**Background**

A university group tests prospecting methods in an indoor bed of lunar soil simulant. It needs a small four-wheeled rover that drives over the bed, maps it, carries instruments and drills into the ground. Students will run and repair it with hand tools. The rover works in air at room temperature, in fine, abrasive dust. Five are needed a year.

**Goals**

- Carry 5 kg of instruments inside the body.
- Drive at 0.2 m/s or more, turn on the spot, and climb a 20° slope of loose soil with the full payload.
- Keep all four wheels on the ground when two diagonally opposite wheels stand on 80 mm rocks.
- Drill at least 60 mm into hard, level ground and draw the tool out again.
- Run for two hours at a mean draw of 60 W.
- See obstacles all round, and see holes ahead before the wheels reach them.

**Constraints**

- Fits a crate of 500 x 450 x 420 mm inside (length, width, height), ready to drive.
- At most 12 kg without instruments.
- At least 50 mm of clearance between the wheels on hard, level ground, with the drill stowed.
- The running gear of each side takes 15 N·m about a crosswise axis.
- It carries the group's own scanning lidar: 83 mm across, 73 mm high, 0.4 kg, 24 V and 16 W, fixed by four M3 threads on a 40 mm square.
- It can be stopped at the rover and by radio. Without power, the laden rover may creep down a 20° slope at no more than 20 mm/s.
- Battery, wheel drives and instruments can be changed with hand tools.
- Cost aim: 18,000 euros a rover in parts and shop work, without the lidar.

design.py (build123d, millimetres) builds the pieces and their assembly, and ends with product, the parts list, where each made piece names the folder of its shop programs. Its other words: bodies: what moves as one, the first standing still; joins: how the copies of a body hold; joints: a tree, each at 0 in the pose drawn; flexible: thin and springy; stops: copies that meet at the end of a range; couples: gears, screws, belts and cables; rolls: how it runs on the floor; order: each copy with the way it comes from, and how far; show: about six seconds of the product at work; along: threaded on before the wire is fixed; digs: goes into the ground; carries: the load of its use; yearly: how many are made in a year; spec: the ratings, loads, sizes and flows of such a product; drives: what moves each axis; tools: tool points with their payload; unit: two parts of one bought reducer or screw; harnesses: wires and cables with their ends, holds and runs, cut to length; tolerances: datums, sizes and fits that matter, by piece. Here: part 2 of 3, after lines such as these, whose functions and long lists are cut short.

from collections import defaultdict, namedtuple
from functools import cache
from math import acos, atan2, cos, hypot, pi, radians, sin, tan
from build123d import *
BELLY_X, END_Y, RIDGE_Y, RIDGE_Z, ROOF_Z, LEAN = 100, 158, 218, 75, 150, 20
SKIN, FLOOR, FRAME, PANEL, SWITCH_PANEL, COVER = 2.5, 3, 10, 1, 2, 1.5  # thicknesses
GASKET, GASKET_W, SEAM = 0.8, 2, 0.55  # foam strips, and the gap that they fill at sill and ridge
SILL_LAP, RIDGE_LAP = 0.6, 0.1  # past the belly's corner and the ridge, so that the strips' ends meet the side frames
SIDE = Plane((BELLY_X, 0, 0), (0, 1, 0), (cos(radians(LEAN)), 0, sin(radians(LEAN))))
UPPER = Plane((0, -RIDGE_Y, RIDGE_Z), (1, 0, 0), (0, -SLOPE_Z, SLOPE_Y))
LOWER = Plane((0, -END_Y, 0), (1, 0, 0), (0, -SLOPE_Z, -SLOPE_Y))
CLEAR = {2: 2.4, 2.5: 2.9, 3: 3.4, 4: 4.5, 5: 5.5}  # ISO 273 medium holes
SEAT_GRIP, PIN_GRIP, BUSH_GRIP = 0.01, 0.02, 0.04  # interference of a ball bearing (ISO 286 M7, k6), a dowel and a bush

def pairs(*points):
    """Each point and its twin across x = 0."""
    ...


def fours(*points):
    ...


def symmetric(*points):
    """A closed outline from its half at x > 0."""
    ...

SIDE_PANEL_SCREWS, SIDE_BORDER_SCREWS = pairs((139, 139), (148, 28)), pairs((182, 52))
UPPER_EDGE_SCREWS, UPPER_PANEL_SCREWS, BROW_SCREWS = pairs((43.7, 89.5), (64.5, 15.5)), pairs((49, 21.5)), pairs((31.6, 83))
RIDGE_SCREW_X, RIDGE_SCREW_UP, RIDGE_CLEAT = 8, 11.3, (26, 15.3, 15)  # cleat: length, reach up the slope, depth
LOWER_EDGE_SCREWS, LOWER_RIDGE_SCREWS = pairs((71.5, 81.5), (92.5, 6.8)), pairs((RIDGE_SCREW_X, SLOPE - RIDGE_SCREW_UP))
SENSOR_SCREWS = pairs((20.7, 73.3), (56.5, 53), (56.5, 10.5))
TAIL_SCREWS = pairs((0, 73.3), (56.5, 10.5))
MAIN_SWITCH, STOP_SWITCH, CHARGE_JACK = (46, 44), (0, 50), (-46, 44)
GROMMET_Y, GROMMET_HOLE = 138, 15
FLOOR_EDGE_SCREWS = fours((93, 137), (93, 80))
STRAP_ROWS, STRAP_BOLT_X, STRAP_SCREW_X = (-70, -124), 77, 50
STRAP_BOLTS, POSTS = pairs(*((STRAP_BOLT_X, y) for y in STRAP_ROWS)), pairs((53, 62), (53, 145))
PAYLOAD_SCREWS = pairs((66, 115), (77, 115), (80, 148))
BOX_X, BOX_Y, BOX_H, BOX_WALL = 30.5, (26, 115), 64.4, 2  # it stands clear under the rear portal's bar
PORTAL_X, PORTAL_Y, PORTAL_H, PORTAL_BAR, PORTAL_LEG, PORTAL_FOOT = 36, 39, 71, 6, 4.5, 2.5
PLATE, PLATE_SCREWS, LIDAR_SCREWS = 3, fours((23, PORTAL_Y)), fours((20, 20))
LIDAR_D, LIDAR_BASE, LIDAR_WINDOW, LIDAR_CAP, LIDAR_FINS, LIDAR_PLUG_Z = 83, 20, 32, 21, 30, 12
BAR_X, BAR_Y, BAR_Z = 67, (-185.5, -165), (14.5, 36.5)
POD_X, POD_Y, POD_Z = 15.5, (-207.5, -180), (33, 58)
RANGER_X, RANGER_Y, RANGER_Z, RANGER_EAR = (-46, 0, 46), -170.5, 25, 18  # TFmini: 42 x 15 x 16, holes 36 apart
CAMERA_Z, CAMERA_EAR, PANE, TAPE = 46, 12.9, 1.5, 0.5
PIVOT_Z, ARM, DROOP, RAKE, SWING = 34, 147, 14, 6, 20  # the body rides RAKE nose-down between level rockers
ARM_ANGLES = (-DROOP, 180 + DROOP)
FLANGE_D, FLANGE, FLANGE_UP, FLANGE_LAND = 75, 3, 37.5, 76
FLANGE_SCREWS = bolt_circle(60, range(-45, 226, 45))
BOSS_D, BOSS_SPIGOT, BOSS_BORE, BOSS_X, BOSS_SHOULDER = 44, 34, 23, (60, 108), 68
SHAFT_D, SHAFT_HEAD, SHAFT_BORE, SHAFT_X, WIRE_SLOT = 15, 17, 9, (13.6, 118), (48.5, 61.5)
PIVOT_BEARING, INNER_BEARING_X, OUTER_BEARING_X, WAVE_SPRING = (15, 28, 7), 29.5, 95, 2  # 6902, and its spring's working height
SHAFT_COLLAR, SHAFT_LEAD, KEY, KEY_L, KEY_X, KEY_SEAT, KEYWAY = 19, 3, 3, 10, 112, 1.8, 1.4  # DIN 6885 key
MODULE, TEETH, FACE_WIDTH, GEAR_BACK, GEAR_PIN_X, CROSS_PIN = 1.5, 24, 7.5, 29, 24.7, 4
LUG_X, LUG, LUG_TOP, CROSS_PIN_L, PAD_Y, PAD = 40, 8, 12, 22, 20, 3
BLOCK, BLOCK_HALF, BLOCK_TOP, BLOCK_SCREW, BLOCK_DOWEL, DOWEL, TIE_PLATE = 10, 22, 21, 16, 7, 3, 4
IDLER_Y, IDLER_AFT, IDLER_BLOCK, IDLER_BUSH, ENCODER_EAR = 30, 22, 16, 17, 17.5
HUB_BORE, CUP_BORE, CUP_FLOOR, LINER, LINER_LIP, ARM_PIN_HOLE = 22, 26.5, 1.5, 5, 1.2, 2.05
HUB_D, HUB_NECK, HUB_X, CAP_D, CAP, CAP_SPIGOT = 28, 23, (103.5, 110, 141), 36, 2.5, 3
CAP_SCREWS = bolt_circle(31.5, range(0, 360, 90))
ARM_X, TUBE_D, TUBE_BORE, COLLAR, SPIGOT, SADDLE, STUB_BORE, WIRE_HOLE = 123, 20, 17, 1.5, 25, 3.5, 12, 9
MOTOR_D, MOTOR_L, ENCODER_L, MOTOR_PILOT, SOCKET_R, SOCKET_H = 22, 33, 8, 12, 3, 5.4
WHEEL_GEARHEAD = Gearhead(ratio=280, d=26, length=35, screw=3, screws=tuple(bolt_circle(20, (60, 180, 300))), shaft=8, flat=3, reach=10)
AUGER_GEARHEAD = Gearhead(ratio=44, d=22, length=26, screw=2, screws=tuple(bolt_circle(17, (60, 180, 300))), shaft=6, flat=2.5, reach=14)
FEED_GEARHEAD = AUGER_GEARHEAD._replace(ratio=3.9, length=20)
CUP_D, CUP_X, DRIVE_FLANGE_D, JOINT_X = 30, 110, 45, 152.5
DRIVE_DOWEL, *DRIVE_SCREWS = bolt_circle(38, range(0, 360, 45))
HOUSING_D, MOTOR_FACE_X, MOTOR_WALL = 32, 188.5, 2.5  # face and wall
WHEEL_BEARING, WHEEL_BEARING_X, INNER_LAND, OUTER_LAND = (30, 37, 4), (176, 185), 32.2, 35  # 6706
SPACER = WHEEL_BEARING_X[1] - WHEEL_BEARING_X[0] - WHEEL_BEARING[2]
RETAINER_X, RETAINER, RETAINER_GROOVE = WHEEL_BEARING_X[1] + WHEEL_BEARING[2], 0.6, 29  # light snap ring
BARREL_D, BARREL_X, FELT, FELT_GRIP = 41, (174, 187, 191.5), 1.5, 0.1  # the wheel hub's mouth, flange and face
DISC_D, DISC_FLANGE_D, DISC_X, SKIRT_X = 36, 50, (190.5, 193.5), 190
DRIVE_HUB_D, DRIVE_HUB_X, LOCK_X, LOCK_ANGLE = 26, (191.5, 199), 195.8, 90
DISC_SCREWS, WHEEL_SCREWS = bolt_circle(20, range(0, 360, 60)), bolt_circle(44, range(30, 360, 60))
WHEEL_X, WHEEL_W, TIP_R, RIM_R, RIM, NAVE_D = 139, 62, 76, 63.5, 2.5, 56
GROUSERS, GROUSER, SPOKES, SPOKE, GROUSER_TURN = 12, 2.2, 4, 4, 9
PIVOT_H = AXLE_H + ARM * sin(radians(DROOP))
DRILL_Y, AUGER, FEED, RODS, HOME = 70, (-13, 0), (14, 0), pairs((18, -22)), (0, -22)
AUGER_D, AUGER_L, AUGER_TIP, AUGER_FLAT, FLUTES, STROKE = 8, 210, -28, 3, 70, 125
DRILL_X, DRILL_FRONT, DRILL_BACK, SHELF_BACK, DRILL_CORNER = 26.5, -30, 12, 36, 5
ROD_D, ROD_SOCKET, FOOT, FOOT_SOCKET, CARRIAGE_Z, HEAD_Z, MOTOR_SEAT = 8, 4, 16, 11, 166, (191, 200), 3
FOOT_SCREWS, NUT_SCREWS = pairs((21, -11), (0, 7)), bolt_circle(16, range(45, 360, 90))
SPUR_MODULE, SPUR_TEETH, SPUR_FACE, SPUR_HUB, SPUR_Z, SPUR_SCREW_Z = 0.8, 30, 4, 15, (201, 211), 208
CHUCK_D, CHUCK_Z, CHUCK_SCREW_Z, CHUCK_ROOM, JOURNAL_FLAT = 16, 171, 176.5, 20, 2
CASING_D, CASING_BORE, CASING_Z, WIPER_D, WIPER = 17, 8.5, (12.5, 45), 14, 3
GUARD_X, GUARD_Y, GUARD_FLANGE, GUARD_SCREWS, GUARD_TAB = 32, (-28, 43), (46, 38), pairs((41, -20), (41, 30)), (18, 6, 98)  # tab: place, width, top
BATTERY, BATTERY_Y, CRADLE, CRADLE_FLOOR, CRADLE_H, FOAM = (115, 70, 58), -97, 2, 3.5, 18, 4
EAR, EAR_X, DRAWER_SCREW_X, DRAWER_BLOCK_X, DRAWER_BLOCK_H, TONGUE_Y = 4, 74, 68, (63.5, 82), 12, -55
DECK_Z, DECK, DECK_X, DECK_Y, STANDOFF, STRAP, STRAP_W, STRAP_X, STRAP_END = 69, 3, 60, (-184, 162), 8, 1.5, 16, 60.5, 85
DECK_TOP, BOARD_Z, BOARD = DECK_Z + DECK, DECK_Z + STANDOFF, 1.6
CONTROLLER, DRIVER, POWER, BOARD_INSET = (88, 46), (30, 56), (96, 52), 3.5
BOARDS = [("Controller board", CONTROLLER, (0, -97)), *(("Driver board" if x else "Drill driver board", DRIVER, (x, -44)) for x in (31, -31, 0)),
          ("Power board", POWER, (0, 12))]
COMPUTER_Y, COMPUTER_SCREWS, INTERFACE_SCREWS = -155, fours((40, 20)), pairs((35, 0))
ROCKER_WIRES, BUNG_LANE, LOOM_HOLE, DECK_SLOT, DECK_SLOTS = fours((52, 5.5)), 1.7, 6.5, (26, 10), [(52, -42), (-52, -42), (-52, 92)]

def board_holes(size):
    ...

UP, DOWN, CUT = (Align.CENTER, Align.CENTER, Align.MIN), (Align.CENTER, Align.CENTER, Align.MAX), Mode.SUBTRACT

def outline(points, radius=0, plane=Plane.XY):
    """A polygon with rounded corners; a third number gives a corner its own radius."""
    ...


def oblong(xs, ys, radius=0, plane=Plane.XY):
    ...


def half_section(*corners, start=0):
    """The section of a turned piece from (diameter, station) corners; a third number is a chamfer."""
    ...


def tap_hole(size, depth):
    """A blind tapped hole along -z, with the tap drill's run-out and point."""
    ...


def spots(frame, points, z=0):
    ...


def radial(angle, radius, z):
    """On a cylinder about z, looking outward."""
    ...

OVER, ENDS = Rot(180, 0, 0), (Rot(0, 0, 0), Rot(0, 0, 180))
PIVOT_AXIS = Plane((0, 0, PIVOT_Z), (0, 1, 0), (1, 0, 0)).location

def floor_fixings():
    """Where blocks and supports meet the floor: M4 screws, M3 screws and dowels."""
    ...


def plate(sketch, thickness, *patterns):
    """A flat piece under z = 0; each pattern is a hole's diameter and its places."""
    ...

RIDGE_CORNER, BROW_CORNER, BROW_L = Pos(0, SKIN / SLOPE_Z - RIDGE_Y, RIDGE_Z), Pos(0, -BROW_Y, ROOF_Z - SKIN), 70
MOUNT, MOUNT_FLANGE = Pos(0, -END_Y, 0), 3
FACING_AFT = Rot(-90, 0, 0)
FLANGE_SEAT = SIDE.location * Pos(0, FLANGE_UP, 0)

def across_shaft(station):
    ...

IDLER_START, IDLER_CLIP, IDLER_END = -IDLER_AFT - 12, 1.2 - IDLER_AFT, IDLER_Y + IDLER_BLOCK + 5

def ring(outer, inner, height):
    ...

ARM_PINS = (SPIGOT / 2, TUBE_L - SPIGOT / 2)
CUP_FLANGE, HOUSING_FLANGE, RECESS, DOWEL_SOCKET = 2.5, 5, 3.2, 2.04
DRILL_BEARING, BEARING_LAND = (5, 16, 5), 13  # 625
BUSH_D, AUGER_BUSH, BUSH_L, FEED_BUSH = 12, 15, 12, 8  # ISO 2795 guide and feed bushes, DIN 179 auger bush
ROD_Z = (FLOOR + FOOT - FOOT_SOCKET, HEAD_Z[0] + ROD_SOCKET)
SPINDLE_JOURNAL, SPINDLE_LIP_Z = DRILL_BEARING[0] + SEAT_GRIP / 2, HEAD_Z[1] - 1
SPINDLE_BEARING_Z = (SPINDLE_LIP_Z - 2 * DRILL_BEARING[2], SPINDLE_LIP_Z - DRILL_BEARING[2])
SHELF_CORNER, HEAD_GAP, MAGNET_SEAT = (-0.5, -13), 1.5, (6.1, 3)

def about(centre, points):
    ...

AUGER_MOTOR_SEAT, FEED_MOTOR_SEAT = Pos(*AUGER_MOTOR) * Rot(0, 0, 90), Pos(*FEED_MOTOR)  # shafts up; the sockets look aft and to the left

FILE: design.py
ROD_TAP, SLEEVE_BORE = 7, ROD_D + 0.05


@cache
def make_guide_rod():
    length = ROD_Z[1] - ROD_Z[0]
    with BuildPart() as rod:
        revolve(half_section((0, 0), (ROD_D, 0, 0.4), (ROD_D, length, 0.4), (0, length)), Axis.Z)
        with Locations(OVER, Pos(0, 0, length)):
            add(tap_hole(4, ROD_TAP), mode=CUT)
    return rod.part


@cache
def make_stop_sleeve():
    length = CARRIAGE_Z - STROKE - FLOOR - FOOT
    with BuildPart() as sleeve:
        revolve(half_section((SLEEVE_BORE, 0), (14, 0), (14, length, 0.4), (SLEEVE_BORE, length)), Axis.Z)
    return sleeve.part


@cache
def make_auger_spindle():
    """The auger bottoms in its chuck, whose shoulder thrusts through both bearings on the carriage's lip; the gear holds it up."""
    journal, bore, shoulder, floor = SPINDLE_JOURNAL, AUGER_D + 0.03, SPINDLE_BEARING_Z[0], AUGER_TIP + AUGER_L
    with BuildPart() as spindle:
        revolve(half_section((bore, CHUCK_Z, 0.4), (CHUCK_D, CHUCK_Z, 0.4), (CHUCK_D, shoulder - 1, 0.4), (8, shoulder - 1), (8, shoulder), (journal, shoulder),
                             (journal, SPUR_Z[1], 0.3), (0, SPUR_Z[1]), (0, floor), (bore, floor), start=CHUCK_Z), Axis.Z)
        with Locations(radial(0, 0, CHUCK_SCREW_Z - CHUCK_Z)):
            Cylinder(4 / 2, CHUCK_D, align=UP, mode=CUT)
        with Locations(radial(0, JOURNAL_FLAT, SPUR_SCREW_Z - CHUCK_Z)):
            Box(4, CHUCK_D, CHUCK_D, align=UP, mode=CUT)
    return spindle.part


@cache
def make_auger_casing():
    """The stowed flutes hold their soil in it; only the plain shank passes the wiper into the body."""
    (lower, upper), shoulder = CASING_Z, FLOOR + FOOT
    with BuildPart() as casing:
        revolve(half_section((CASING_BORE, lower), (AUGER_BUSH, lower, 0.5), (AUGER_BUSH, shoulder), (CASING_D, shoulder), (CASING_D, upper, 0.3),
                             (WIPER_D, upper, 0.3), (WIPER_D, upper - WIPER), (CASING_BORE, upper - WIPER), start=lower), Axis.Z)
    return casing.part


@cache
def make_auger_wiper():
    return ring(WIPER_D - 0.05, AUGER_D - 2 * FELT_GRIP, WIPER)


GUARD_Z = (FLOOR + 1, DECK_Z - 2 * STRAP)


@cache
def make_drill_guard():
    """It hangs from the deck, and parts the payload bay from the carriage's path; the auger's lead is tied to its tab."""
    (front, back), (reach, end), (tab, width, top), t = GUARD_Y, GUARD_FLANGE, GUARD_TAB, STRAP
    with BuildPart() as guard:
        extrude(outline(symmetric((GUARD_X, back, t), (GUARD_X, front), (GUARD_X + t, front), (GUARD_X + t, back + t, 2 * t)),
                        plane=Plane.XY.offset(GUARD_Z[0])), GUARD_Z[1] - GUARD_Z[0])
        flange = [(GUARD_X, GUARD_Z[0]), (GUARD_X + t, GUARD_Z[0]), (GUARD_X + t, DECK_Z - t, t), (reach, DECK_Z - t), (reach, DECK_Z), (GUARD_X, DECK_Z, 2 * t)]
        for side in (1, -1):
            extrude(outline([(side * x, *rest) for x, *rest in flange], plane=Plane.XZ.offset(-end)), end - front)
        extrude(oblong((tab - width / 2, tab + width / 2), (GUARD_Z[0], top), 2, Plane.XZ.offset(-back - t)), t)
        with Locations(*GUARD_SCREWS):
            Hole(CLINCH_HOLE[3] / 2)
    return guard.part


# ---- Battery and board mounts
EAR_Y = STRAP_ROWS[1] - STRAP_W / 2 - BATTERY_Y
DRAWER_SCREWS = [Pos(x, EAR_Y - EAR, STRAP + DRAWER_BLOCK_H / 2) * Rot(90, 0, 0) for x in (DRAWER_SCREW_X, -DRAWER_SCREW_X)]


@cache
def make_battery_cradle():
    """A drawer: once the lower nose is off, a finger draws it out by its lip. Its ears stop on the front strap, so it goes in one way round only."""
    x, y = BATTERY[0] / 2 + 0.4, BATTERY[1] / 2 + 0.4
    with BuildPart() as cradle:
        extrude(oblong((-x - CRADLE, x + CRADLE), (-y - CRADLE, y + CRADLE), 5), CRADLE_H)
        extrude(oblong((-EAR_X, EAR_X), (EAR_Y - EAR, EAR_Y), 1), CRADLE_H)
        extrude(oblong((-x, x), (-y, y), 3, Plane.XY.offset(CRADLE_FLOOR)), CRADLE_H, mode=CUT)
        extrude(outline([(EAR_Y, 0), (EAR_Y, CRADLE_FLOOR), (TONGUE_Y + EAR, CRADLE_FLOOR, 2), (TONGUE_Y + EAR, CRADLE_H, 1), (TONGUE_Y, CRADLE_H, 1),
                         (TONGUE_Y, 0)], plane=Plane.YZ), 30, both=True)
        extrude(oblong((-40, 40), (-20, 20), 4), CRADLE_FLOOR, mode=CUT)
        with Locations(*DRAWER_SCREWS):
            Hole(3.6 / 2)
    return cradle.part


DRAWER_TAP, DRAWER_MOUTH = 7, Pos(DRAWER_SCREW_X, -STRAP_W / 2) * Rot(90, 0, 0)


@cache
def make_drawer_block():
    """The nut of a front strap's bolt, and the seat of the drawer's ear."""
    with BuildPart() as block:
        extrude(oblong(DRAWER_BLOCK_X, (-STRAP_W / 2, STRAP_W / 2)), DRAWER_BLOCK_H / 2, both=True)
        with Locations((STRAP_BOLT_X, 0)):
            Hole(5 / 2)
        with Locations(DRAWER_MOUTH):
            add(tap_hole(3, DRAWER_TAP), mode=CUT)
    return block.part


CLINCH_HOLE = {3: 4.2, 5: 6.4}


@cache
def make_battery_strap():
    top, t = DECK_Z - FLOOR, STRAP
    with BuildPart() as strap:
        extrude(outline(symmetric((STRAP_X, top - t, t), (STRAP_X, 0, 2 * t), (STRAP_END, 0), (STRAP_END, t), (STRAP_X + t, t, t), (STRAP_X + t, top, 2 * t)),
                        plane=Plane.XZ), STRAP_W / 2, both=True)
        for size, x in ((5, STRAP_BOLT_X), (3, STRAP_SCREW_X)):
            with Locations(*pairs((x, 0))):
                Hole(CLINCH_HOLE[size] / 2)
    return strap.part


@cache
def make_battery_pad():
    return plate(oblong((-19, 19), (-7, 7), 2), FOAM)


@cache
def make_deck():
    with BuildSketch() as sheet:
        add(outline(symmetric((45, DECK_Y[0]), (45, -140), (DECK_X, -140), (DECK_X, DECK_Y[1])), 4))
        add(oblong((-31, 31), (DRILL_Y + DRILL_FRONT - 1.5, DRILL_Y + GUARD_Y[1] + 2 * STRAP), 5), mode=CUT)
        with Locations(*DECK_SLOTS):
            SlotOverall(*DECK_SLOT, rotation=90, mode=CUT)
    standoffs = [spot for _, size, at in BOARDS for spot in about(at, board_holes(size))]
    tapped = about((0, COMPUTER_Y), COMPUTER_SCREWS) + about((0, GROMMET_Y), INTERFACE_SCREWS)
    screwed = pairs(*((STRAP_SCREW_X, y) for y in STRAP_ROWS)) + about((0, DRILL_Y), GUARD_SCREWS)
    return plate(sheet.sketch, DECK, (4.2, standoffs), (3, tapped), (CLEAR[3], screwed), (CLEAR[5], POSTS), (LOOM_HOLE, ROCKER_WIRES))


POST_D, POST_TAP = 10, 11


@cache
def make_deck_post():
    length = DECK_Z - FLOOR
    with BuildPart() as post:
        revolve(half_section((0, 0), (POST_D, 0, 0.4), (POST_D, length, 0.4), (0, length)), Axis.Z)
        with Locations(OVER, Pos(0, 0, length)):
            add(tap_hole(5, POST_TAP), mode=CUT)
    return post.part


BOARD_CORNER, BOARD_HOLE = 2, 2.7


def circuit_board(size):
    with BuildPart() as board:
        with BuildSketch():
            RectangleRounded(*size, BOARD_CORNER)
            with Locations(*board_holes(size)):
                Circle(BOARD_HOLE / 2, mode=CUT)
        extrude(amount=BOARD)
    return board.part


@cache
def make_controller_board():
    return circuit_board(CONTROLLER)


@cache
def make_driver_board():
    return circuit_board(DRIVER)


@cache
def make_drill_driver_board():
    return circuit_board(DRIVER)


@cache
def make_power_board():
    return circuit_board(POWER)


# ---- Bought units
def socket_z(head):
    return -head.length - MOTOR_L - SOCKET_H / 2


@cache
def make_gearmotor(head):
    """Planetary head, motor and encoder cap, below the mounting face; the cap's socket looks along +x."""
    cap, bore = -head.length - MOTOR_L, head.shaft + 0.06
    with BuildPart() as motor:
        revolve(half_section((0, cap - ENCODER_L), (MOTOR_D - 1, cap - ENCODER_L, 0.8), (MOTOR_D - 1, cap), (MOTOR_D, cap), (MOTOR_D, -head.length - 1),
                             (MOTOR_D - 1, -head.length - 0.5), (head.d, -head.length), (head.d, 0, 0.4), (MOTOR_PILOT - 0.04, 0), (MOTOR_PILOT - 0.04, 2, 0.3),
                             (bore, 2), (bore, -8), (12.2, -8), (12.2, -10), (0, -10)), Axis.Z)
        extrude(oblong((SOCKET_R - 1, MOTOR_D), (-MOTOR_D, MOTOR_D), plane=Plane.XY.offset(cap)), -ENCODER_L, mode=CUT)
        with Locations(radial(0, SOCKET_R, socket_z(head))):
            Box(SOCKET_H, 14, 1, align=DOWN)
        with Locations(*head.screws):
            Cylinder(head.screw / 2, 4.5, align=DOWN, mode=CUT)
    return motor.part


@cache
def make_gearmotor_output(head):
    with BuildPart() as shaft:
        revolve(half_section((0, -9.95), (12, -9.95), (12, -8.05), (head.shaft, -8.05), (head.shaft, head.reach, 0.4), (0, head.reach)), Axis.Z)
        extrude(oblong((head.flat, head.shaft), (-head.shaft, head.shaft), plane=Plane.XY.offset(2.5)), head.reach, mode=CUT)
    return shaft.part


@cache
def make_spur_gear(bore):
    pitch_r, pressure, involute = SPUR_MODULE * SPUR_TEETH / 2, radians(20), lambda a: tan(a) - a
    half_tooth = lambda r: (pi * SPUR_MODULE / 4 - 0.03) / pitch_r + involute(pressure) - involute(acos(min(pitch_r * cos(pressure) / r, 1)))
    flank = [(r * sin(half_tooth(r)), r * cos(half_tooth(r))) for r in (pitch_r + SPUR_MODULE * k for k in (-1.4, -0.85, -0.4, 0, 0.5, 1))]
    tooth, height = outline(symmetric(*flank)), SPUR_Z[1] - SPUR_Z[0]
    with BuildPart() as gear:
        with BuildSketch():
            Circle(pitch_r - 1.25 * SPUR_MODULE)
            with PolarLocations(0, SPUR_TEETH):
                add(tooth)
        extrude(amount=SPUR_FACE)
        Cylinder(SPUR_HUB / 2, height, align=UP)
        Hole(bore / 2 + 0.015)
        with Locations(radial(0, 0, SPUR_SCREW_Z - SPUR_Z[0])):
            Cylinder(3 / 2, SPUR_HUB, align=UP, mode=CUT)
    return gear.part


def mitre_gap(scale):
    """The gap between two teeth on the back cone (Tredgold), shrunk toward the apex at the origin."""
    pitch_r, pressure = MODULE * TEETH / 2, radians(20)
    back = pitch_r * 2 ** 0.5
    base, involute = back * cos(pressure), lambda a: tan(a) - a
    half_gap = lambda r: (pi * MODULE / 4 + 0.025) / back - involute(pressure) + involute(acos(min(base / r, 1)))

    flank = [(r * sin(half_gap(r)) * scale, (r * cos(half_gap(r)) - back) * scale) for r in (back + MODULE * k for k in (-1.25, -0.8, -0.4, 0, 0.4, 0.8, 1.15))]
    return outline(symmetric(*flank), plane=Plane((pitch_r * scale, 0, pitch_r * scale), (0, -1, 0), (1, 0, 1)))


@cache
def make_mitre_gear():
    """Drawn about the apex of its pitch cone."""
    pitch_r, tip, root = MODULE * TEETH / 2, MODULE / 2 ** 0.5, 1.4 * MODULE / 2 ** 0.5
    small = 1 - FACE_WIDTH / (pitch_r * 2 ** 0.5)
    front = small * (pitch_r + root)
    with BuildPart() as gap:
        loft([mitre_gap(small - 0.05), mitre_gap(1.05)], ruled=True)
    with BuildPart() as gear:
        revolve(half_section((SHAFT_D, front), (2 * small * (pitch_r - root), front), (2 * small * (pitch_r + tip), small * (pitch_r - tip)),
                             (2 * (pitch_r + tip), pitch_r - tip), (2 * pitch_r - 5, pitch_r + 2.5), (26, pitch_r + 2.5), (26, GEAR_BACK, 0.5),
                             (SHAFT_D, GEAR_BACK, 0.3)), Axis.Z)
        with PolarLocations(0, TEETH):
            add(gap.part, mode=CUT)
        with Locations(across_shaft(GEAR_PIN_X)):
            Hole(CROSS_PIN / 2)
    return gear.part


@cache
def make_idler_bush():
    with BuildPart() as bush:
        revolve(half_section((SHAFT_D, 1, 0.4), (23, 1), (23, 0), (IDLER_BUSH + BUSH_GRIP, 0), (IDLER_BUSH + BUSH_GRIP, 1 - BUSH_L, 0.4),
                             (SHAFT_D, 1 - BUSH_L)), Axis.Z)
    return bush.part


@cache
def make_bush(bore, outside, length=BUSH_L):
    with BuildPart() as bush:
        revolve(half_section((bore, 0, 0.3), (outside, 0, 0.4), (outside, length, 0.4), (bore, length, 0.3)), Axis.Z)
    return bush.part


@cache
def make_angle_encoder():
    with BuildPart() as encoder:
        with BuildSketch():
            SlotCenterToCenter(2 * ENCODER_EAR, 7)
        extrude(amount=2)
        Cylinder(14.5, 11, align=UP)
        Cylinder(12.8, 6.5, align=UP, mode=CUT)
        with Locations(*pairs((ENCODER_EAR, 0))):
            Hole(CLEAR[2.5] / 2)
    return encoder.part


@cache
def make_auger():
    """From its tip: a carbide point, two flutes, and a plain shank with a notch for the set screw."""
    with BuildSketch() as flutes:
        with Locations(*pairs((AUGER_D / 2, 0))):
            Circle(2.4)
    with BuildPart() as auger:
        revolve(half_section((0, 0), (AUGER_D, 3), (AUGER_D, AUGER_L, 0.5), (0, AUGER_L)), Axis.Z)
        for flute in flutes.faces():
            add(Solid.extrude_linear_with_rotation(flute.moved(Pos(0, 0, -1)), (0, 0, -1), (0, 0, FLUTES), 720), mode=CUT)
        with Locations(radial(0, AUGER_FLAT, CHUCK_SCREW_Z - AUGER_TIP)):
            Box(4.5, AUGER_D, AUGER_D, align=UP, mode=CUT)
    return auger.part


FEED_SCREW_Z, FEED_END_THREAD = FLOOR + DRILL_BEARING[2], (-3.8, -7.7)


@cache
def make_feed_screw():
    """Drilling pulls it upward, against the nut under its bearing; its top floats in a bush."""
    (neck, tip), journal, thread_end, top = FEED_END_THREAD, DRILL_BEARING[0], HEAD_Z[0] - 1 - FEED_SCREW_Z, SPUR_Z[1] - FEED_SCREW_Z
    with BuildPart() as screw:
        revolve(half_section((0, tip), (4, tip, 0.4), (4, neck), (journal, neck, 0.3), (journal, 0), (8, 0, 0.5), (8, thread_end, 0.5), (journal, thread_end),
                             (journal, top, 0.3), (0, top)), Axis.Z)
        with Locations(radial(0, JOURNAL_FLAT, SPUR_SCREW_Z - FEED_SCREW_Z)):
            Box(4, 8, 8, align=UP, mode=CUT)
    return screw.part


HOME_BARREL, HOME_HEAD = 8.5, 2


@cache
def make_home_switch():
    with BuildPart() as switch:
        revolve(half_section(*shank(5, HOME_BARREL), (5, 0), (0, 0)), Axis.Z)
        extrude(hexagon(7), HOME_HEAD)
    return switch.part


@cache
def make_wave_spring():
    """Its crests press on the boss's shoulder and on the bearing's outer ring."""
    outer, strip, squeeze = PIVOT_BEARING[1] / 2 - 0.2, 0.3, 0.15
    wave = [(k * outer / 4.4, (WAVE_SPRING - strip) / 2 + ((WAVE_SPRING - strip) / 2 + squeeze) * cos(k * pi / 2)) for k in range(-6, 7)]
    with BuildPart() as spring:
        with BuildSketch(Plane.XZ):
            with BuildLine():
                under, over = Spline(*wave), Spline(*((x, z + strip) for x, z in wave))
                Line(under @ 0, over @ 0)
                Line(under @ 1, over @ 1)
            make_face()
        extrude(amount=outer + 1, both=True)
        Cylinder(outer, 4 * WAVE_SPRING, mode=Mode.INTERSECT)
        Hole(BOSS_BORE / 2)
    return spring.part


NUT_FLANGE = 3.5


@cache
def make_feed_nut():
    with BuildPart() as nut:
        revolve(half_section((8.1, 5), (10.2, 5), (10.2, NUT_FLANGE), (22, NUT_FLANGE), (22, 0), (10.2, 0), (10.2, -10, 0.4), (8.1, -10)), Axis.Z)
        with Locations(*NUT_SCREWS):
            Hole(3.5 / 2)
    return nut.part


@cache
def make_lidar_base():
    with BuildPart() as base:
        revolve(half_section((0, 0), (LIDAR_D, 0, 1), (LIDAR_D, 5), (LIDAR_D - 4, LIDAR_BASE, 1), (10.1, LIDAR_BASE), (10.1, 8), (0, 8)), Axis.Z)
        with Locations(*(Rot(0, 0, side * 90 + a) for side in (1, -1) for a in range(27, 154, 14))):
            extrude(outline([(0, 1), (4, LIDAR_BASE - 1), (-4, LIDAR_BASE - 1)], plane=Plane((LIDAR_D / 2 - 0.7, 0, 0), (0, 1, 0), (1, 0, 0.12))), 4, mode=CUT)
        with Locations(radial(-90, LIDAR_D / 2 + 0.5, LIDAR_BASE / 2)):
            Cylinder(8.5, 5, align=DOWN)
            Cylinder(7, 0.8, align=DOWN, mode=CUT)
        with Locations(radial(90, LIDAR_D / 2, LIDAR_PLUG_Z)):
            Cylinder(7, 4, align=DOWN)
            Cylinder(4, 6, align=DOWN, mode=CUT)
        with Locations(*LIDAR_SCREWS):
            Cylinder(3 / 2, 8, align=UP, mode=CUT)
    return base.part


@cache
def make_lidar_window():
    return ring(75.5, 71.5, LIDAR_WINDOW)


@cache
def make_lidar_rotor():
    with BuildPart() as rotor:
        revolve(half_section((0, 8.1 - LIDAR_BASE), (10, 8.1 - LIDAR_BASE), (10, 1), (66, 1), (66, LIDAR_WINDOW - 0.5), (0, LIDAR_WINDOW - 0.5)), Axis.Z)
        with Locations(*(Pos(x, -24, LIDAR_WINDOW / 2) * FACING_AFT for x in (-11, 11))):
            Cylinder(9, 12, align=DOWN, mode=CUT)
    return rotor.part


@cache
def make_lidar_cap():
    with BuildPart() as fin:
        extrude(outline([(18, 2), (LIDAR_D / 2, 2), (LIDAR_D / 2, LIDAR_CAP, 2.5), (18, LIDAR_CAP, 1)], plane=Plane.XZ), 0.9, both=True)
    with BuildPart() as cap:
        revolve(half_section((0, 0), (LIDAR_D - 3, 0, 1), (LIDAR_D - 3, 4), (36, 7), (0, 7)), Axis.Z)
        with PolarLocations(0, LIDAR_FINS, 6):
            add(fin.part)
    return cap.part


PLUG_L = 30


@cache
def make_lidar_plug():
    with BuildPart() as plug:
        revolve(half_section((0, -6), (8, -6), (8, 0), (11.5, 0), (11.5, 14), (7.5, PLUG_L), (0, PLUG_L)), Axis.Z)
    return plug.part


@cache
def make_grommet(bore, hole, wall):
    with BuildPart() as grommet:
        revolve(half_section((bore, 1.5), (hole + 3, 1.5, 0.7), (hole + 3, 0), (hole, 0), (hole, -wall), (hole + 1.4, -wall), (hole + 1.4, -wall - 1.5, 1),
                             (bore, -wall - 1.5)), Axis.Z)
    return grommet.part


@cache
def make_slot_grommet():
    with BuildPart() as grommet:
        for grown, top, height, mode in ((2, 1.5, 1.5, Mode.ADD), (0, 0, DECK, Mode.ADD), (1.4, -DECK, 1.5, Mode.ADD), (-2.5, 1.5, DECK + 3, CUT)):
            with BuildSketch(Plane.XY.offset(top)):
                SlotOverall(*(size + grown for size in DECK_SLOT), rotation=90)
            extrude(amount=-height, mode=mode)
    return grommet.part


@cache
def make_shaft_bung():
    """It keeps the wheel leads off the edge of the shaft's bore; the hub cap keeps the dust out."""
    with BuildPart() as bung:
        revolve(half_section((0, 1), (13, 1, 0.4), (13, 0), (SHAFT_BORE + 0.6, 0), (SHAFT_BORE + 0.6, -5, 1), (0, -5)), Axis.Z)
        with Locations(*pairs((BUNG_LANE, 0))):
            Hole(2.5 / 2)
    return bung.part


def sensor(size, ear, ear_d, lenses, lens_d, lens_l):
    """A module that looks along -z, with two ears on z = 0 and a socket on its back."""
    with BuildPart() as module:
        Box(*size, align=DOWN)
        with BuildSketch():
            SlotCenterToCenter(2 * ear, ear_d)
        extrude(amount=2)
        Box(9, 5, 4, align=UP)
        with Locations(*((x, 0, -size[2]) for x in lenses)):
            Cylinder(lens_d / 2, lens_l, align=DOWN)
            with Locations((0, 0, -lens_l)):
                Cone(lens_d / 2 - 0.8, lens_d / 5, 1.2, align=UP, mode=CUT)
        with Locations(*pairs((ear, 0))):
            Hole(CLEAR[2] / 2)
    return module.part


@cache
def make_range_finder():
    return sensor((30, 15, 10.5), RANGER_EAR, 6, (-4.7, 4.7), 8.6, 3.5)


@cache
def make_camera():
    return sensor((20, 20, 19), CAMERA_EAR, 5, (0,), 15, 7.5)


COMPUTER_H, COMPUTER_SOCKETS = 26, {"power": (22, 17), "link": (7, 18), "network": (-10, 18), "aerial": (-25, 18), "camera": (22, -6)}


@cache
def make_computer():
    with BuildPart() as computer:
        extrude(oblong((-44, 44), (-27, 27), 3), 3)
        extrude(oblong((-35, 35), (-25, 25), 2), COMPUTER_H - 3)
        with Locations((-12, -6, COMPUTER_H - 3)), GridLocations(4, 0, 10, 1):
            Box(1.5, 32, 3, align=UP)
        for name, size in (("power", (8, 6)), ("link", (8, 5)), ("network", (14, 5)), ("aerial", (3, 3)), ("camera", (9, 5))):
            with Locations((*COMPUTER_SOCKETS[name], COMPUTER_H)):
                Box(*size, 3, align=DOWN)
        with Locations(*COMPUTER_SCREWS):
            Hole(CLEAR[3] / 2)
    return computer.part


INTERFACE_H, INTERFACE_SOCKETS = 26, {"power": (-19, -12), "network": (19, -12)}


@cache
def make_lidar_interface():
    with BuildPart() as box:
        extrude(oblong((-40, 40), (-20, 20), 4), 3)
        extrude(oblong((-30, 30), (-20, 20), 3), INTERFACE_H - 3)
        Cylinder(5.5, INTERFACE_H, align=UP)
        for name, size in (("power", (8, 6)), ("network", (14, 5))):
            with Locations((*INTERFACE_SOCKETS[name], INTERFACE_H)):
                Box(*size, 3, align=DOWN)
        with Locations(*INTERFACE_SCREWS):
            Hole(CLEAR[3] / 2)
    return box.part


@cache
def make_battery():
    with BuildPart() as pack:
        Box(*BATTERY, align=UP)
        fillet(pack.edges(), 4)
    return pack.part


@cache
def make_aerial():
    with BuildPart() as strip:
        Box(40, 14, 0.8, align=UP)
    return strip.part


def panel_part(bezel, thread, length, body, depth, tabs, button):
    """A round part that passes through a panel at z = 0, with two tabs behind."""
    with BuildPart() as part:
        revolve(half_section((0, 2), (bezel, 2, 0.6), (bezel, 0), (thread, 0), (thread, -length), (body, -length), (body, -depth), (0, -depth)), Axis.Z)
        with Locations(*pairs((tabs / 2, 0, -depth))):
            Box(0.6, 3, 4, align=DOWN)
        with Locations((0, 0, 2)):
            Cylinder(button / 2, 1.5, align=UP) if button else Cylinder(5.6 / 2, 9, align=DOWN, mode=CUT)
    return part.part


@cache
def make_main_switch():
    return panel_part(23, 20, 8, 18, 13, 7, 15)


@cache
def make_stop_switch():
    body = panel_part(21, 16, 8, 14.5, 17, 6, 15)
    with BuildPart() as switch:
        add(body)
        revolve(outline([(0, 2), (7.5, 2), (7.5, 5), (14.5, 5, 1), (14.5, 10, 3), (0, 10)], plane=Plane.XZ), Axis.Z)
    return switch.part


@cache
def make_charge_socket():
    return panel_part(10, 8, 8, 6.5, 9, 4, 0)


# ---- Standard parts
SET_SCREW_L = 5


def hexagon(across, z=0):
    with BuildSketch(Plane.XY.offset(z), mode=Mode.PRIVATE) as sketch:
        RegularPolygon(across / 2, 6, major_radius=False)
    return sketch.sketch


def shank(size, length):
    return (0, -length), (size, -length, 0.12 * size)


@cache
def make_button_screw(size, length):
    head, height, key = 1.9 * size, 0.55 * size, {2.5: 1.5, 3: 2, 4: 2.5}[size]
    with BuildPart() as screw:
        revolve(half_section(*shank(size, length), (size, 0), (0, 0)), Axis.Z)
        with BuildSketch(Plane.XZ):
            with BuildLine():
                Polyline((0.4 * size, height), (0, height), (0, 0), (head / 2, 0), (head / 2, 0.15 * height))
                RadiusArc((0.4 * size, height), (head / 2, 0.15 * height), 0.8 * size)
            make_face()
        revolve(axis=Axis.Z)
        extrude(hexagon(key, height), -0.6 * height, mode=CUT)
    return screw.part


@cache
def make_sensor_screw():
    with BuildPart() as screw:
        revolve(half_section((0, -6.5), (0.4, -6.5), (2.2, -4.74), (2.2, 0), (4.2, 0), (4.2, 1.83, 0.7), (0, 1.83)), Axis.Z)
        with Locations((0, 0, 1.83)), PolarLocations(0, 2, angular_range=180):
            Box(2, 0.45, 0.9, align=DOWN, mode=CUT)
    return screw.part


@cache
def make_cap_screw(size, length):
    head, key = {2: (3.8, 1.5), 2.5: (4.5, 2), 3: (5.5, 2.5)}[size]
    with BuildPart() as screw:
        revolve(half_section(*shank(size, length), (size, 0), (head, 0), (head, size, 0.1 * size), (0, size)), Axis.Z)
        extrude(hexagon(key, size), -0.55 * size, mode=CUT)
    return screw.part


@cache
def make_sunk_screw(size, length):
    with BuildPart() as screw:
        revolve(half_section(*shank(size, length), (size, -0.62 * size), (2.24 * size, 0), (0, 0)), Axis.Z)
        extrude(hexagon({2: 1.3, 2.5: 1.5, 3: 2, 4: 2.5}[size]), -0.44 * size, mode=CUT)
    return screw.part


@cache
def make_hex_bolt():
    with BuildPart() as bolt:
        revolve(half_section(*shank(5, 12), (5, 0), (0, 0)), Axis.Z)
        extrude(hexagon(8), 3.5)
        revolve(half_section((8, 3.5), (10, 3.5), (10, 2.7)), Axis.Z, mode=CUT)
    return bolt.part


@cache
def make_set_screw(size):
    with BuildPart() as screw:
        revolve(half_section(*shank(size, SET_SCREW_L), (size, 0), (0, 0)), Axis.Z)
        extrude(hexagon(size / 2), -1.6, mode=CUT)
    return screw.part


@cache
def make_nut(size, across, height, collar=0):
    with BuildPart() as nut:
        extrude(hexagon(across), height)
        if collar:
            Cylinder(0.45 * across, height + collar, align=UP)
        Hole(size / 2)
    return nut.part


@cache
def make_clinch_nut(size):
    body, height = {3: (6.3, 1.5), 5: (8.7, 2)}[size]
    with BuildPart() as nut:
        revolve(half_section((size, -0.9), (CLINCH_HOLE[size], -0.9), (CLINCH_HOLE[size], 0), (body, 0), (body, height), (size, height)), Axis.Z)
    return nut.part


@cache
def make_pin(diameter, length):
    with BuildPart() as pin:
        revolve(half_section((0, 0), (diameter, 0, diameter / 10), (diameter, length, diameter / 10), (0, length)), Axis.Z)
    return pin.part


@cache
def make_key():
    with BuildPart() as key:
        with BuildSketch():
            SlotOverall(KEY_L, KEY + PIN_GRIP, rotation=90)
        extrude(amount=KEY)
    return key.part


@cache
def make_cross_pin():
    """A slotted spring pin, as it sits closed in its hole."""
    with BuildPart() as pin:
        revolve(half_section((2.4, 0), (CROSS_PIN, 0, 0.4), (CROSS_PIN, CROSS_PIN_L, 0.4), (2.4, CROSS_PIN_L)), Axis.Z)
        extrude(oblong((0, CROSS_PIN), (-0.15, 0.15)), CROSS_PIN_L, mode=CUT)
    return pin.part


@cache
def make_e_clip(groove, outside, thickness):
    with BuildPart() as clip:
        Cylinder(outside / 2, thickness, align=UP)
        Hole(groove / 2)
        extrude(outline([(0, -0.42 * groove), (outside / 2, -0.46 * groove), (outside / 2, 0.46 * groove), (0, 0.42 * groove)]), thickness, mode=CUT)
    return clip.part


@cache
def make_inner_ring(bore, outside, width):
    return ring(bore + 0.32 * (outside - bore), bore, width)


@cache
def make_outer_ring(bore, outside, width):
    inside = bore + 0.32 * (outside - bore) + 0.1
    with BuildPart() as race:
        revolve(half_section((inside, 0), (outside, 0, 0.3), (outside, width, 0.3), (inside, width)), Axis.Z)
    return race.part


@cache
def make_retaining_ring():
    with BuildPart() as clip:
        add(ring(INNER_LAND, RETAINER_GROOVE, RETAINER))
        extrude(oblong((0, INNER_LAND), (-1.5, 1.5)), RETAINER, mode=CUT)
    return clip.part


@cache
def make_ring(outer, inner, height):
    return ring(outer, inner, height)

@cache
def make_magnet():
    with BuildPart() as magnet:
        Cylinder(3, 3, align=UP)
        chamfer(magnet.edges().filter_by(GeomType.CIRCLE), 0.3)
    return magnet.part


@cache
def make_o_ring():
    with BuildPart() as seal:
        Torus((26.5 + 1.5) / 2, 1.5 / 2)
    return seal.part


# ---- The rover, put together step by step: each copy's place, body, joins and way in
LEVEL = Pos(0, 0, PIVOT_H - PIVOT_Z)
BODY = Pos(0, 0, PIVOT_H) * Rot(RAKE, 0, 0) * Pos(0, 0, -PIVOT_Z)
ABOVE, BELOW, AHEAD, ASTERN = (0, 0, 1), (0, 0, -1), (0, -1, 0), (0, 1, 0)
places, bodies, joins, joints, order = defaultdict(list), defaultdict(list, body=[]), [], [], []
benches = [order]


def point(frame, x=0, y=0, z=0):
    return [round(v, 4) for v in (frame * Pos(x, y, z)).position]


def heading(frame, way=ABOVE):
    return [round(v, 6) for v in ((frame * Pos(*way)).position - frame.position).normalized()]


def copy_of(piece, at, body):
    places[piece].append(at)
    bodies[body].append(f"{piece}-{len(places[piece])}")
    return bodies[body][-1]


def step(names, frame, way, travel):
    benches[-1].append({"put": names, "from": heading(frame, way), "travel": travel} if any("put" in s for s in benches[-1]) else {"put": names})


def fit(piece, at, way=ABOVE, travel=30, body="body", **held):
    """Puts one copy in from `way`, in its own frame; a keyword such as press=... joins it to another copy."""
    name = copy_of(piece, at, body)
    step([name], at, way, travel)
    joins.extend([name, other, how] for how, other in held.items())
    return name


def screws(piece, seats, body="body", way=ABOVE, travel=13, **held):
    names = [copy_of(piece, at, body) for at in seats]
    step(names, seats[0], way, travel)
    joins.extend([name, other, how] for name in names for how, other in held.items())
    return names


def fit_unit(parts, way=ABOVE, travel=30):
    """The parts of one bought unit, each with its place and body, go in together."""
    names = [copy_of(*part) for part in parts]
    step(names, parts[0][1], way, travel)
    return names


def begin(group):
    benches[-1].append({"group": group, "steps": []})
    benches.append(benches[-1][-1]["steps"])


def bring(frame, way=ABOVE, travel=40):
    """Ends the group on the bench, and puts it in."""
    benches.pop()
    step(["@" + benches[-1][-1]["group"]], frame, way, travel)


def turned_over(seats):
    return [at * OVER for at in seats]


def bearing(kind, at, fixed, turning, way=ABOVE, travel=30):
    return fit_unit([(f"{kind} bearing outer ring", at, fixed), (f"{kind} bearing inner ring", at, turning)], way, travel)


def gearmotor(kind, head, face, shaft, wall, fixed, turning):
    parts = fit_unit([(f"{kind} gearmotor", face, fixed), (f"{kind} gearmotor shaft", shaft, turning)], BELOW, 50)
    screws(f"Motor screw M{head.screw}, thread lock", spots(face, head.screws, wall), fixed)
    return parts


def set_screw(size, shaft, flat, z, body):
    """It bears on the flat of a shaft that looks along +x."""
    fit(f"Set screw M{size}, thread lock", shaft * radial(0, flat + SET_SCREW_L, z), travel=16, body=body)


def hinge(name, on, frame, axis, **more):
    joints.append({"name": name, "type": "hinge", "on": on, "moves": name, "at": point(frame), "axis": axis, **more})


def build_floor():
    floor = fit("Floor", BODY)
    screws("Payload nut", spots(BODY, PAYLOAD_SCREWS, FLOOR), press=floor)
    screws("Payload screw, thread lock", turned_over(spots(BODY, PAYLOAD_SCREWS)))
    for x, y in fours((LUG_X + LUG / 2, PAD_Y)):
        fit("Stop pad", BODY * Pos(x, y, FLOOR + PAD), glue=floor)


def spun(axle):
    """The axle's frame as its wheel stands."""
    return Plane(axle.position, BELOW, heading(axle)).location * Rot(0, 0, -GROUSER_TURN)


def build_drive(wheel, axle, rocker):
    """Motor and wheel hub go on the bearing housing; this is plugged in, and screwed to the motor cup."""
    at, turning, flat = lambda x: axle * Pos(0, 0, x), lambda x: spun(axle) * Pos(0, 0, x), Rot(0, 0, LOCK_ANGLE)
    begin(f"{wheel} drive")
    housing = fit("Bearing housing", at(JOINT_X), body=rocker)
    fit("Flange dowel", at(JOINT_X - 2) * Pos(*DRIVE_DOWEL), BELOW, body=rocker, glue=housing)
    begin(f"{wheel} hub")
    hub = fit("Wheel hub", turning(BARREL_X[0]), body=wheel)
    rings = [bearing("Wheel", at(WHEEL_BEARING_X[0]), wheel, rocker, BELOW)]
    fit("Bearing spacer", at(WHEEL_BEARING_X[1] - SPACER), body=rocker)
    rings.append(bearing("Wheel", at(WHEEL_BEARING_X[1]), wheel, rocker))
    fit("Wheel seal", at(BARREL_X[0]), BELOW, body=wheel, glue=hub)
    bring(axle)
    joins.extend(join for outer, inner in rings for join in ([outer, hub, "press"], [inner, housing, "press"]))
    fit("Retaining ring", at(RETAINER_X), travel=10, body=rocker)
    motor = gearmotor("Wheel", WHEEL_GEARHEAD, at(MOTOR_FACE_X), turning(MOTOR_FACE_X) * flat, MOTOR_WALL, rocker, wheel)
    fit("Flange O-ring", at(JOINT_X + (2 + RECESS) / 2), BELOW, 50, rocker)
    bring(axle, travel=50)
    for seat in turned_over(spots(axle, DRIVE_SCREWS, JOINT_X - CUP_FLANGE)):
        fit("Flange screw, thread lock", seat, travel=8, body=rocker)
    begin(f"{wheel} disc")
    fit("Hub disc", turning(DISC_X[0]), body=wheel)
    fit("Drive hub", turning(DRIVE_HUB_X[0]), BELOW, body=wheel)
    screws("Disc screw, thread lock", spots(spun(axle), DISC_SCREWS, WHEEL_X + WHEEL_W), wheel)
    bring(axle)
    set_screw(4, spun(axle) * flat, WHEEL_GEARHEAD.flat, LOCK_X, wheel)
    hinge(wheel, rocker, at(WHEEL_BEARING_X[1]), [1, 0, 0])
    return motor


def build_rocker(end, side):
    rocker, level, axis = f"{side} rocker", LEVEL * end * PIVOT_AXIS, BODY * end * PIVOT_AXIS
    begin(rocker)
    hub = fit(f"{side.capitalize()} rocker hub", level * Pos(0, 0, HUB_X[0]), body=rocker)
    toward, mouth = Pos(0, 0, ARM_X) * Plane.YZ.location, Pos(0, 0, SPIGOT + LINER_LIP - LINER)
    stubs = [fit("Hub stub", level * Rot(0, 0, angle) * toward, body=rocker, weld=hub) for angle in ARM_ANGLES]
    begin(f"{side} shaft")
    shaft = fit("Pivot shaft", axis * Pos(0, 0, SHAFT_X[0]), body=rocker, press=hub)
    fit("Shaft key", axis * across_shaft(KEY_X) * Pos(0, 0, SHAFT_HEAD / 2 - KEY_SEAT), body=rocker, press=shaft)
    bring(axis, BELOW)
    for angle, stub in zip(ARM_ANGLES, stubs):
        axle, root = level * Rot(0, 0, angle) * Pos(ARM, 0, 0) * Rot(0, 0, 180), level * Rot(0, 0, angle) * toward
        wheel, tube = f"{side} {'front' if axle.position.Y < 0 else 'rear'} wheel", root * Pos(0, 0, HUB_D / 2 + COLLAR)
        fit("Cable bush", root * Pos(0, 0, HUB_BORE / 2 - LINER_LIP), travel=35, body=rocker, glue=hub)
        fit("Stub bush", tube * mouth, body=rocker, glue=stub)
        arm = fit("Rocker arm", tube, body=rocker, glue=stub)
        begin(f"{wheel} cup")
        cup = fit("Motor cup", axle * Pos(0, 0, CUP_X), body=rocker)
        cup_stub = fit("Cup stub", axle * toward, body=rocker, weld=cup, glue=arm)
        fit("Stub bush", axle * toward * Pos(0, 0, CUP_BORE / 2 - LINER_LIP), travel=35, body=rocker, glue=cup)
        fit("Stub bush", axle * toward * Pos(0, 0, CUP_D / 2 + COLLAR) * mouth, body=rocker, glue=cup_stub)
        bring(axle, (-1, 0, 0))
        screws("Arm pin", [tube * across_shaft(z) * Pos(0, 0, -TUBE_D / 2) for z in ARM_PINS], rocker, travel=25, glue=arm)
        axles[wheel] = (axle, rocker)
    bring(axis, travel=110)
    hinge(rocker, "body", axis * Pos(0, 0, OUTER_BEARING_X), [1, 0, 0], range=[-SWING, SWING], lifted=True, holds_by="load")  # in use it is uneven ground that swings it
    return shaft


def build_side(end, side):
    """A side frame with its rocker; lug, bearing block and gear are stacked on the shaft, and the whole is lowered onto the floor."""
    rocker, wall, axis = f"{side} rocker", BODY * end * SIDE.location, BODY * end * PIVOT_AXIS
    at = lambda x: axis * Pos(0, 0, x)

    def pin(piece, x):
        joins.append([fit("Cross pin", axis * across_shaft(x) * Pos(0, 0, -CROSS_PIN_L / 2), body=rocker, press=piece), shaft, "press"])

    begin(f"{side} side")
    fit("Side frame", wall)
    screws("Shell screw", spots(wall, SIDE_BORDER_SCREWS))
    begin(f"{side} pivot")
    boss = fit("Pivot boss", at(BOSS_X[0]))
    step([flange := copy_of("Pivot flange", BODY * end * FLANGE_SEAT, "body")], axis, ABOVE, 45)
    fit("Wave spring", at(OUTER_BEARING_X - WAVE_SPRING))
    _, floating = bearing("Pivot", at(OUTER_BEARING_X), "body", rocker)
    fit("Pivot seal", at(BOSS_X[1] - 4), glue=boss)
    bring(axis, travel=50)
    screws("Shell screw", spots(BODY * end * FLANGE_SEAT, FLANGE_SCREWS, FLANGE))
    support = fit("Pivot support", at(BOSS_X[0]), BELOW)
    shaft = build_rocker(end, side)
    pin(fit("Stop lug", at(LUG_X), BELOW, 40, rocker), LUG_X + LUG / 2)
    begin(f"{side} bearing block")
    block = fit("Bearing block", at(INNER_BEARING_X))
    outer, locating = bearing("Pivot", at(INNER_BEARING_X), "body", rocker, BELOW)
    bring(axis, BELOW)
    fit("Gear shim", at(GEAR_BACK), BELOW, body=rocker)
    pin(fit("Mitre gear", axis, BELOW, body=rocker), GEAR_PIN_X)
    joins.extend([[flange, boss, "glue"], [outer, block, "press"]])
    joins.extend([inner, shaft, "press"] for inner in (floating, locating))  # a push fit on the h6 shaft, between its collar and the gear
    bring(BODY, travel=130)
    m4, m3, dowels = floor_fixings()
    for piece, near in ((support, lambda x: x > BOSS_X[0]), (block, lambda x: INNER_BEARING_X < x < BOSS_X[0])):
        screws("Dowel", spots(BODY * end, [p for p in dowels if near(p[0])], 0.5), way=BELOW, press=piece)
    for screw, points in (("Block screw, thread lock", m4), ("Cap screw, thread lock", m3), ("Shell screw", FLOOR_EDGE_SCREWS)):
        screws(screw, turned_over(spots(BODY * end, [p for p in points if p[0] > INNER_BEARING_X])))


def close_hub(end, side):
    level = LEVEL * end * PIVOT_AXIS
    fit("Shaft bung", BODY * end * PIVOT_AXIS * Pos(0, 0, SHAFT_X[1]), body=f"{side} rocker", press=f"Pivot shaft-{SIDES.index(side) + 1}")
    fit("Hub cap", level * Pos(0, 0, HUB_X[2]), body=f"{side} rocker")
    screws("Flange screw, thread lock", spots(level, CAP_SCREWS, HUB_X[2] + CAP), f"{side} rocker")


IDLER = BODY * Plane((0, 0, PIVOT_Z), (1, 0, 0), AHEAD).location


def build_idler():
    m4, _, dowels = floor_fixings()
    meshed, face = IDLER * Rot(0, 0, 180 / TEETH), IDLER * Pos(0, 0, IDLER_Y + IDLER_BLOCK)

    def bushed_block(at):
        block = fit("Idler block", at)
        fit("Idler bush", at * OVER, press=block)
        return block

    def screw_down(block, holes):
        screws("Dowel", spots(BODY, dowels[holes], 0.5), way=BELOW, press=block)
        screws("Block screw, thread lock", turned_over(spots(BODY, m4[holes])))

    begin("rear idler block")
    block = bushed_block(IDLER * Rot(0, 180, 0) * Pos(0, 0, IDLER_AFT))
    bring(BODY)
    screw_down(block, slice(-4, -2))
    begin("idler")
    block = bushed_block(IDLER * Pos(0, 0, IDLER_Y))
    shaft = fit("Idler shaft", meshed * Pos(0, 0, IDLER_START), BELOW, body="idler")
    gear = fit("Mitre gear", meshed, BELOW, 70, "idler")
    joins.append([fit("Cross pin", meshed * across_shaft(GEAR_PIN_X) * Pos(0, 0, -CROSS_PIN_L / 2), body="idler", press=gear), shaft, "press"])
    fit("Encoder magnet", meshed * Pos(0, 0, IDLER_END - MAGNET_SEAT[1]), body="idler", glue=shaft)
    fit("Rocker encoder", face)
    screws("Shell screw", spots(face, pairs((ENCODER_EAR, 0)), 2))
    bring(IDLER, travel=85)
    screw_down(block, slice(-2, None))
    fit("Idler clip", IDLER * Pos(0, 0, IDLER_CLIP) * Rot(0, 0, -90), (-1, 0, 0), 40, "idler")
    crown = BODY * Pos(0, 0, PIVOT_Z + BLOCK_TOP + TIE_PLATE)
    fit("Differential plate", crown)
    screws("Block screw, thread lock", spots(crown, m4))
    hinge("idler", "body", IDLER * Pos(0, 0, IDLER_Y + IDLER_BLOCK / 2), heading(IDLER), range=[-SWING, SWING])


def build_battery():
    cradle = BODY * Pos(0, BATTERY_Y, FLOOR)
    begin("battery")
    fit("Battery cradle", cradle)
    fit("Battery", cradle * Pos(0, 0, CRADLE_FLOOR))
    bring(BODY, AHEAD, 165)
    screws("Drawer screw", [cradle * at for at in DRAWER_SCREWS])


def build_straps():
    for y, name in zip(STRAP_ROWS, ("rear strap", "front strap")):
        begin(name)
        pad = fit("Battery pad", BODY * Pos(0, y, DECK_Z - STRAP))
        strap = fit("Battery strap", BODY * Pos(0, y, FLOOR), travel=70, glue=pad)
        if y == STRAP_ROWS[0]:
            screws("Foot nut", spots(BODY, pairs((STRAP_BOLT_X, y)), FLOOR + STRAP), press=strap)
        screws("Deck nut", turned_over(spots(BODY, pairs((STRAP_SCREW_X, y)), DECK_Z - STRAP)), press=strap)
        bring(BODY, AHEAD, 165)
    screws("Drawer block", [BODY * Pos(0, STRAP_ROWS[1], FLOOR + STRAP + DRAWER_BLOCK_H / 2) * Rot(0, turn, 0) for turn in (0, 180)], way=AHEAD, travel=60)
    fit("Front belly cover", BODY, BELOW)
    screws("Hexagon bolt, thread lock", turned_over(spots(BODY, STRAP_BOLTS, -COVER)))


DRILL = BODY * Pos(0, DRILL_Y, 0)


def build_deck():
    begin("deck")
    deck = fit("Deck", BODY * Pos(0, 0, DECK_TOP))
    for _, size, at in BOARDS:
        screws("Standoff", spots(BODY * Pos(*at), board_holes(size), DECK_Z), way=BELOW, press=deck)
    screws("Lead grommet", spots(BODY, ROCKER_WIRES, DECK_TOP), snap=deck)
    screws("Slot grommet", spots(BODY, DECK_SLOTS, DECK_TOP), snap=deck)
    begin("guard")
    guard = fit("Drill guard", DRILL)
    screws("Deck nut", turned_over(spots(DRILL, GUARD_SCREWS, DECK_Z - STRAP)), press=guard)
    bring(DRILL, BELOW)
    screws("Deck screw", spots(DRILL, GUARD_SCREWS, DECK_TOP))
    screws("Deck post", spots(BODY, POSTS, FLOOR), way=BELOW)
    screws("Hexagon bolt, thread lock", spots(BODY, POSTS, DECK_TOP))
    for board, size, at in BOARDS:
        fit(board, BODY * Pos(*at, BOARD_Z))
        screws("Shell screw", spots(BODY * Pos(*at), board_holes(size), BOARD_Z + BOARD))
    for unit, y, holes in (("Computer", COMPUTER_Y, COMPUTER_SCREWS), ("Lidar interface", GROMMET_Y, INTERFACE_SCREWS)):
        fit(unit, BODY * Pos(0, y, DECK_TOP))
        screws("Deck screw", spots(BODY * Pos(0, y), holes, DECK_TOP + 3))
    bring(BODY, ASTERN, 410)
    screws("Deck screw", spots(BODY, pairs(*((STRAP_SCREW_X, y) for y in STRAP_ROWS)), DECK_TOP))
    fit("Rear belly cover", BODY, BELOW)
    screws("Hexagon bolt, thread lock", turned_over(spots(BODY, POSTS, -COVER)))


def geared_drive(kind, head, seat, axis, fixed, turning):
    """A gearmotor hangs shaft up behind the spindle or screw on `axis`, and turns it through two like gears."""
    pinion, face, outward = f"{kind.lower()} motor", DRILL * seat * Pos(0, 0, HEAD_Z[1] - MOTOR_SEAT), ENDS[axis[0] < 0]
    meshed = DRILL * Pos(seat.position) * outward * Rot(0, 0, 180 / SPUR_TEETH)
    motor = gearmotor(kind, head, face, meshed * Pos(0, 0, HEAD_Z[1] - MOTOR_SEAT), MOTOR_SEAT, fixed, pinion)
    for piece, at, flat, body in (("Spindle gear", DRILL * Pos(*axis) * outward, JOURNAL_FLAT, turning), ("Motor gear", meshed, head.flat, pinion)):
        fit(piece, at * Pos(0, 0, SPUR_Z[0]), body=body)
        set_screw(3, at, flat, SPUR_SCREW_Z, body)
        hinge(body, fixed, at * Pos(0, 0, HEAD_Z[1] - MOTOR_SEAT), heading(DRILL, BELOW))
    return motor


def build_drill():
    ceiling, top = HEAD_Z
    on_auger, on_feed = lambda z: DRILL * Pos(*AUGER, z) * ENDS[1], lambda z: DRILL * Pos(*FEED, z)
    joints.append({"name": "feed", "type": "slide", "on": "body", "moves": "carriage", "at": point(DRILL, *RODS[0], ceiling - BUSH_L),
                   "axis": heading(DRILL, BELOW), "range": [0, STROKE]})
    begin("drill")
    foot = fit("Drill foot", DRILL * Pos(0, 0, FLOOR))
    casing = fit("Auger casing", on_auger(CASING_Z[0]), press=foot)
    fit("Auger bush", on_auger(CASING_Z[0] - BUSH_L), BELOW, press=foot)
    fit("Auger wiper", on_auger(CASING_Z[1] - WIPER), glue=casing)
    joins.append([bearing("Feed", on_feed(FLOOR), "body", "feed screw", BELOW)[0], foot, "press"])
    rods = screws("Guide rod", spots(DRILL, RODS, ROD_Z[0]))
    screws("Rod screw, thread lock", turned_over(spots(DRILL, RODS, FLOOR)))
    for rod, at in zip(rods, spots(DRILL, RODS, FLOOR + FOOT)):
        fit("Stop sleeve", at, travel=top, glue=rod)
    begin("carriage")
    carriage = fit("Drill carriage", DRILL * Pos(0, 0, CARRIAGE_Z), body="carriage")
    for z, way in ((CARRIAGE_Z, BELOW), (ceiling - BUSH_L, ABOVE)):
        screws("Guide bush", spots(DRILL, RODS, z), "carriage", way, 25, press=carriage)
    fit("Home magnet", DRILL * Pos(*HOME, ceiling - MAGNET_SEAT[1]), body="carriage", glue=carriage)
    rings = [bearing("Spindle", on_auger(z), "carriage", "auger", BELOW, 45) for z in SPINDLE_BEARING_Z[::-1]]
    spindle = fit("Auger spindle", on_auger(CHUCK_Z), BELOW, 50, "auger")
    joins.extend(join for outer, inner in rings for join in ([outer, carriage, "glue"], [inner, spindle, "press"]))
    fit("Spindle shim", on_auger(SPINDLE_LIP_Z), body="auger")
    auger_motor = geared_drive("Auger", AUGER_GEARHEAD, AUGER_MOTOR_SEAT, AUGER, "carriage", "auger")
    fit_unit([("Feed nut", on_feed(CARRIAGE_Z) * OVER, "carriage"), ("Feed screw", on_feed(FEED_SCREW_Z), "feed screw")], travel=50)
    screws("Cap screw, thread lock", turned_over(spots(on_feed(CARRIAGE_Z - NUT_FLANGE), NUT_SCREWS)), "carriage")
    bring(DRILL, travel=top)
    fit("Thrust nut, thread lock", on_feed(FLOOR) * OVER, travel=10, body="feed screw")
    begin("drill head")
    head = fit("Drill head", DRILL * Pos(0, 0, ceiling))
    fit("Feed bush", on_feed(top - FEED_BUSH), press=head)
    fit("Home switch", DRILL * Pos(*HOME, top))
    bring(DRILL)
    screws("Rod screw, thread lock", spots(DRILL, RODS, top))
    feed_motor = geared_drive("Feed", FEED_GEARHEAD, FEED_MOTOR_SEAT, FEED, "body", "feed screw")
    fit("Auger", on_auger(AUGER_TIP), BELOW, top, "auger")
    set_screw(4, on_auger(0), AUGER_FLAT, CHUCK_SCREW_Z, "auger")
    bring(DRILL, travel=185)
    screws("Block screw, thread lock", turned_over(spots(DRILL, FOOT_SCREWS)))
    return feed_motor, auger_motor


def panel_screws(face, points, grip, piece="Shell screw"):
    screws(piece, spots(face, points))
    screws("Lock nut", turned_over(spots(face, points, -grip)), travel=5)


def build_end(end, name):
    """Nose or tail: the lower frame with what it carries, then the upper one."""
    body = BODY * end
    lower, upper = body * LOWER.location, body * UPPER.location
    panel = lower * Pos(0, 0, -SKIN)
    fit("Sill gasket", body * Pos(0, SILL_LAP - END_Y - GASKET_W, FLOOR + GASKET), glue="Floor-1")
    begin(f"lower {name}")
    if name == "nose":
        frame = fit("Sensor frame", lower)
        fit("Sensor panel", panel, BELOW)
        mount = fit("Sensor mount", body * MOUNT, ASTERN, 50)
        panel_screws(lower, SENSOR_SCREWS, SKIN + PANEL + MOUNT_FLANGE, "Long shell screw")
        for piece, seat, ear in [*(("Range finder", (x, RANGER_Y, RANGER_Z), RANGER_EAR) for x in RANGER_X), ("Camera", (0, POD_Y[1], CAMERA_Z), CAMERA_EAR)]:
            fit(piece, body * Pos(*seat) * FACING_AFT)
            screws("Sensor screw", spots(body * Pos(*seat) * FACING_AFT, pairs((ear, 0)), 2))
        tape = fit("Window tape", body * Pos(0, BAR_Y[0] - TAPE, RANGER_Z) * Rot(90, 0, 0), glue=mount)
        for piece, y, z, seat in (("Range finder window", BAR_Y[0] - TAPE, RANGER_Z, tape), ("Camera window", POD_Y[0], CAMERA_Z, mount)):
            fit(piece, body * Pos(0, y - PANE, z) * Rot(90, 0, 0), glue=seat)
    else:
        frame = fit("Tail frame", lower)
        fit("Tail panel", panel, BELOW)
        panel_screws(lower, TAIL_SCREWS, SKIN + SWITCH_PANEL, "Long shell screw")
        for piece, at in (("Main switch", MAIN_SWITCH), ("Stop switch", STOP_SWITCH), ("Charge socket", CHARGE_JACK)):
            fit(piece, panel * Pos(*at))
            fit(f"{piece} nut", panel * Pos(*at, -SWITCH_PANEL) * OVER)
    step([copy_of("Ridge cleat", body * RIDGE_CORNER, "body")], lower, BELOW, 20)
    screws("Shell screw", spots(lower, LOWER_RIDGE_SCREWS))
    fit("Ridge gasket", upper * Pos(0, -RIDGE_LAP, GASKET - SEAM - SKIN), glue=frame)
    bring(body, AHEAD, 70)
    screws("Shell screw", spots(lower, LOWER_EDGE_SCREWS))
    begin(f"upper {name}")
    fit("Upper frame", upper)
    fit("Upper panel", upper * Pos(0, 0, -SKIN), BELOW)
    panel_screws(upper, UPPER_PANEL_SCREWS, SKIN + PANEL)
    fit("Brow cleat", body * BROW_CORNER, ASTERN)
    screws("Shell screw", spots(upper, BROW_SCREWS))
    bring(body, AHEAD, 70)
    screws("Shell screw", spots(upper, UPPER_EDGE_SCREWS + pairs((RIDGE_SCREW_X, RIDGE_SCREW_UP))))


LIDAR = BODY * Pos(0, 0, ROOF_Z + PORTAL_H + PLATE)
AERIAL = BODY * Pos(0, BOX_Y[0] + BOX_WALL, ROOF_Z + 40) * FACING_AFT
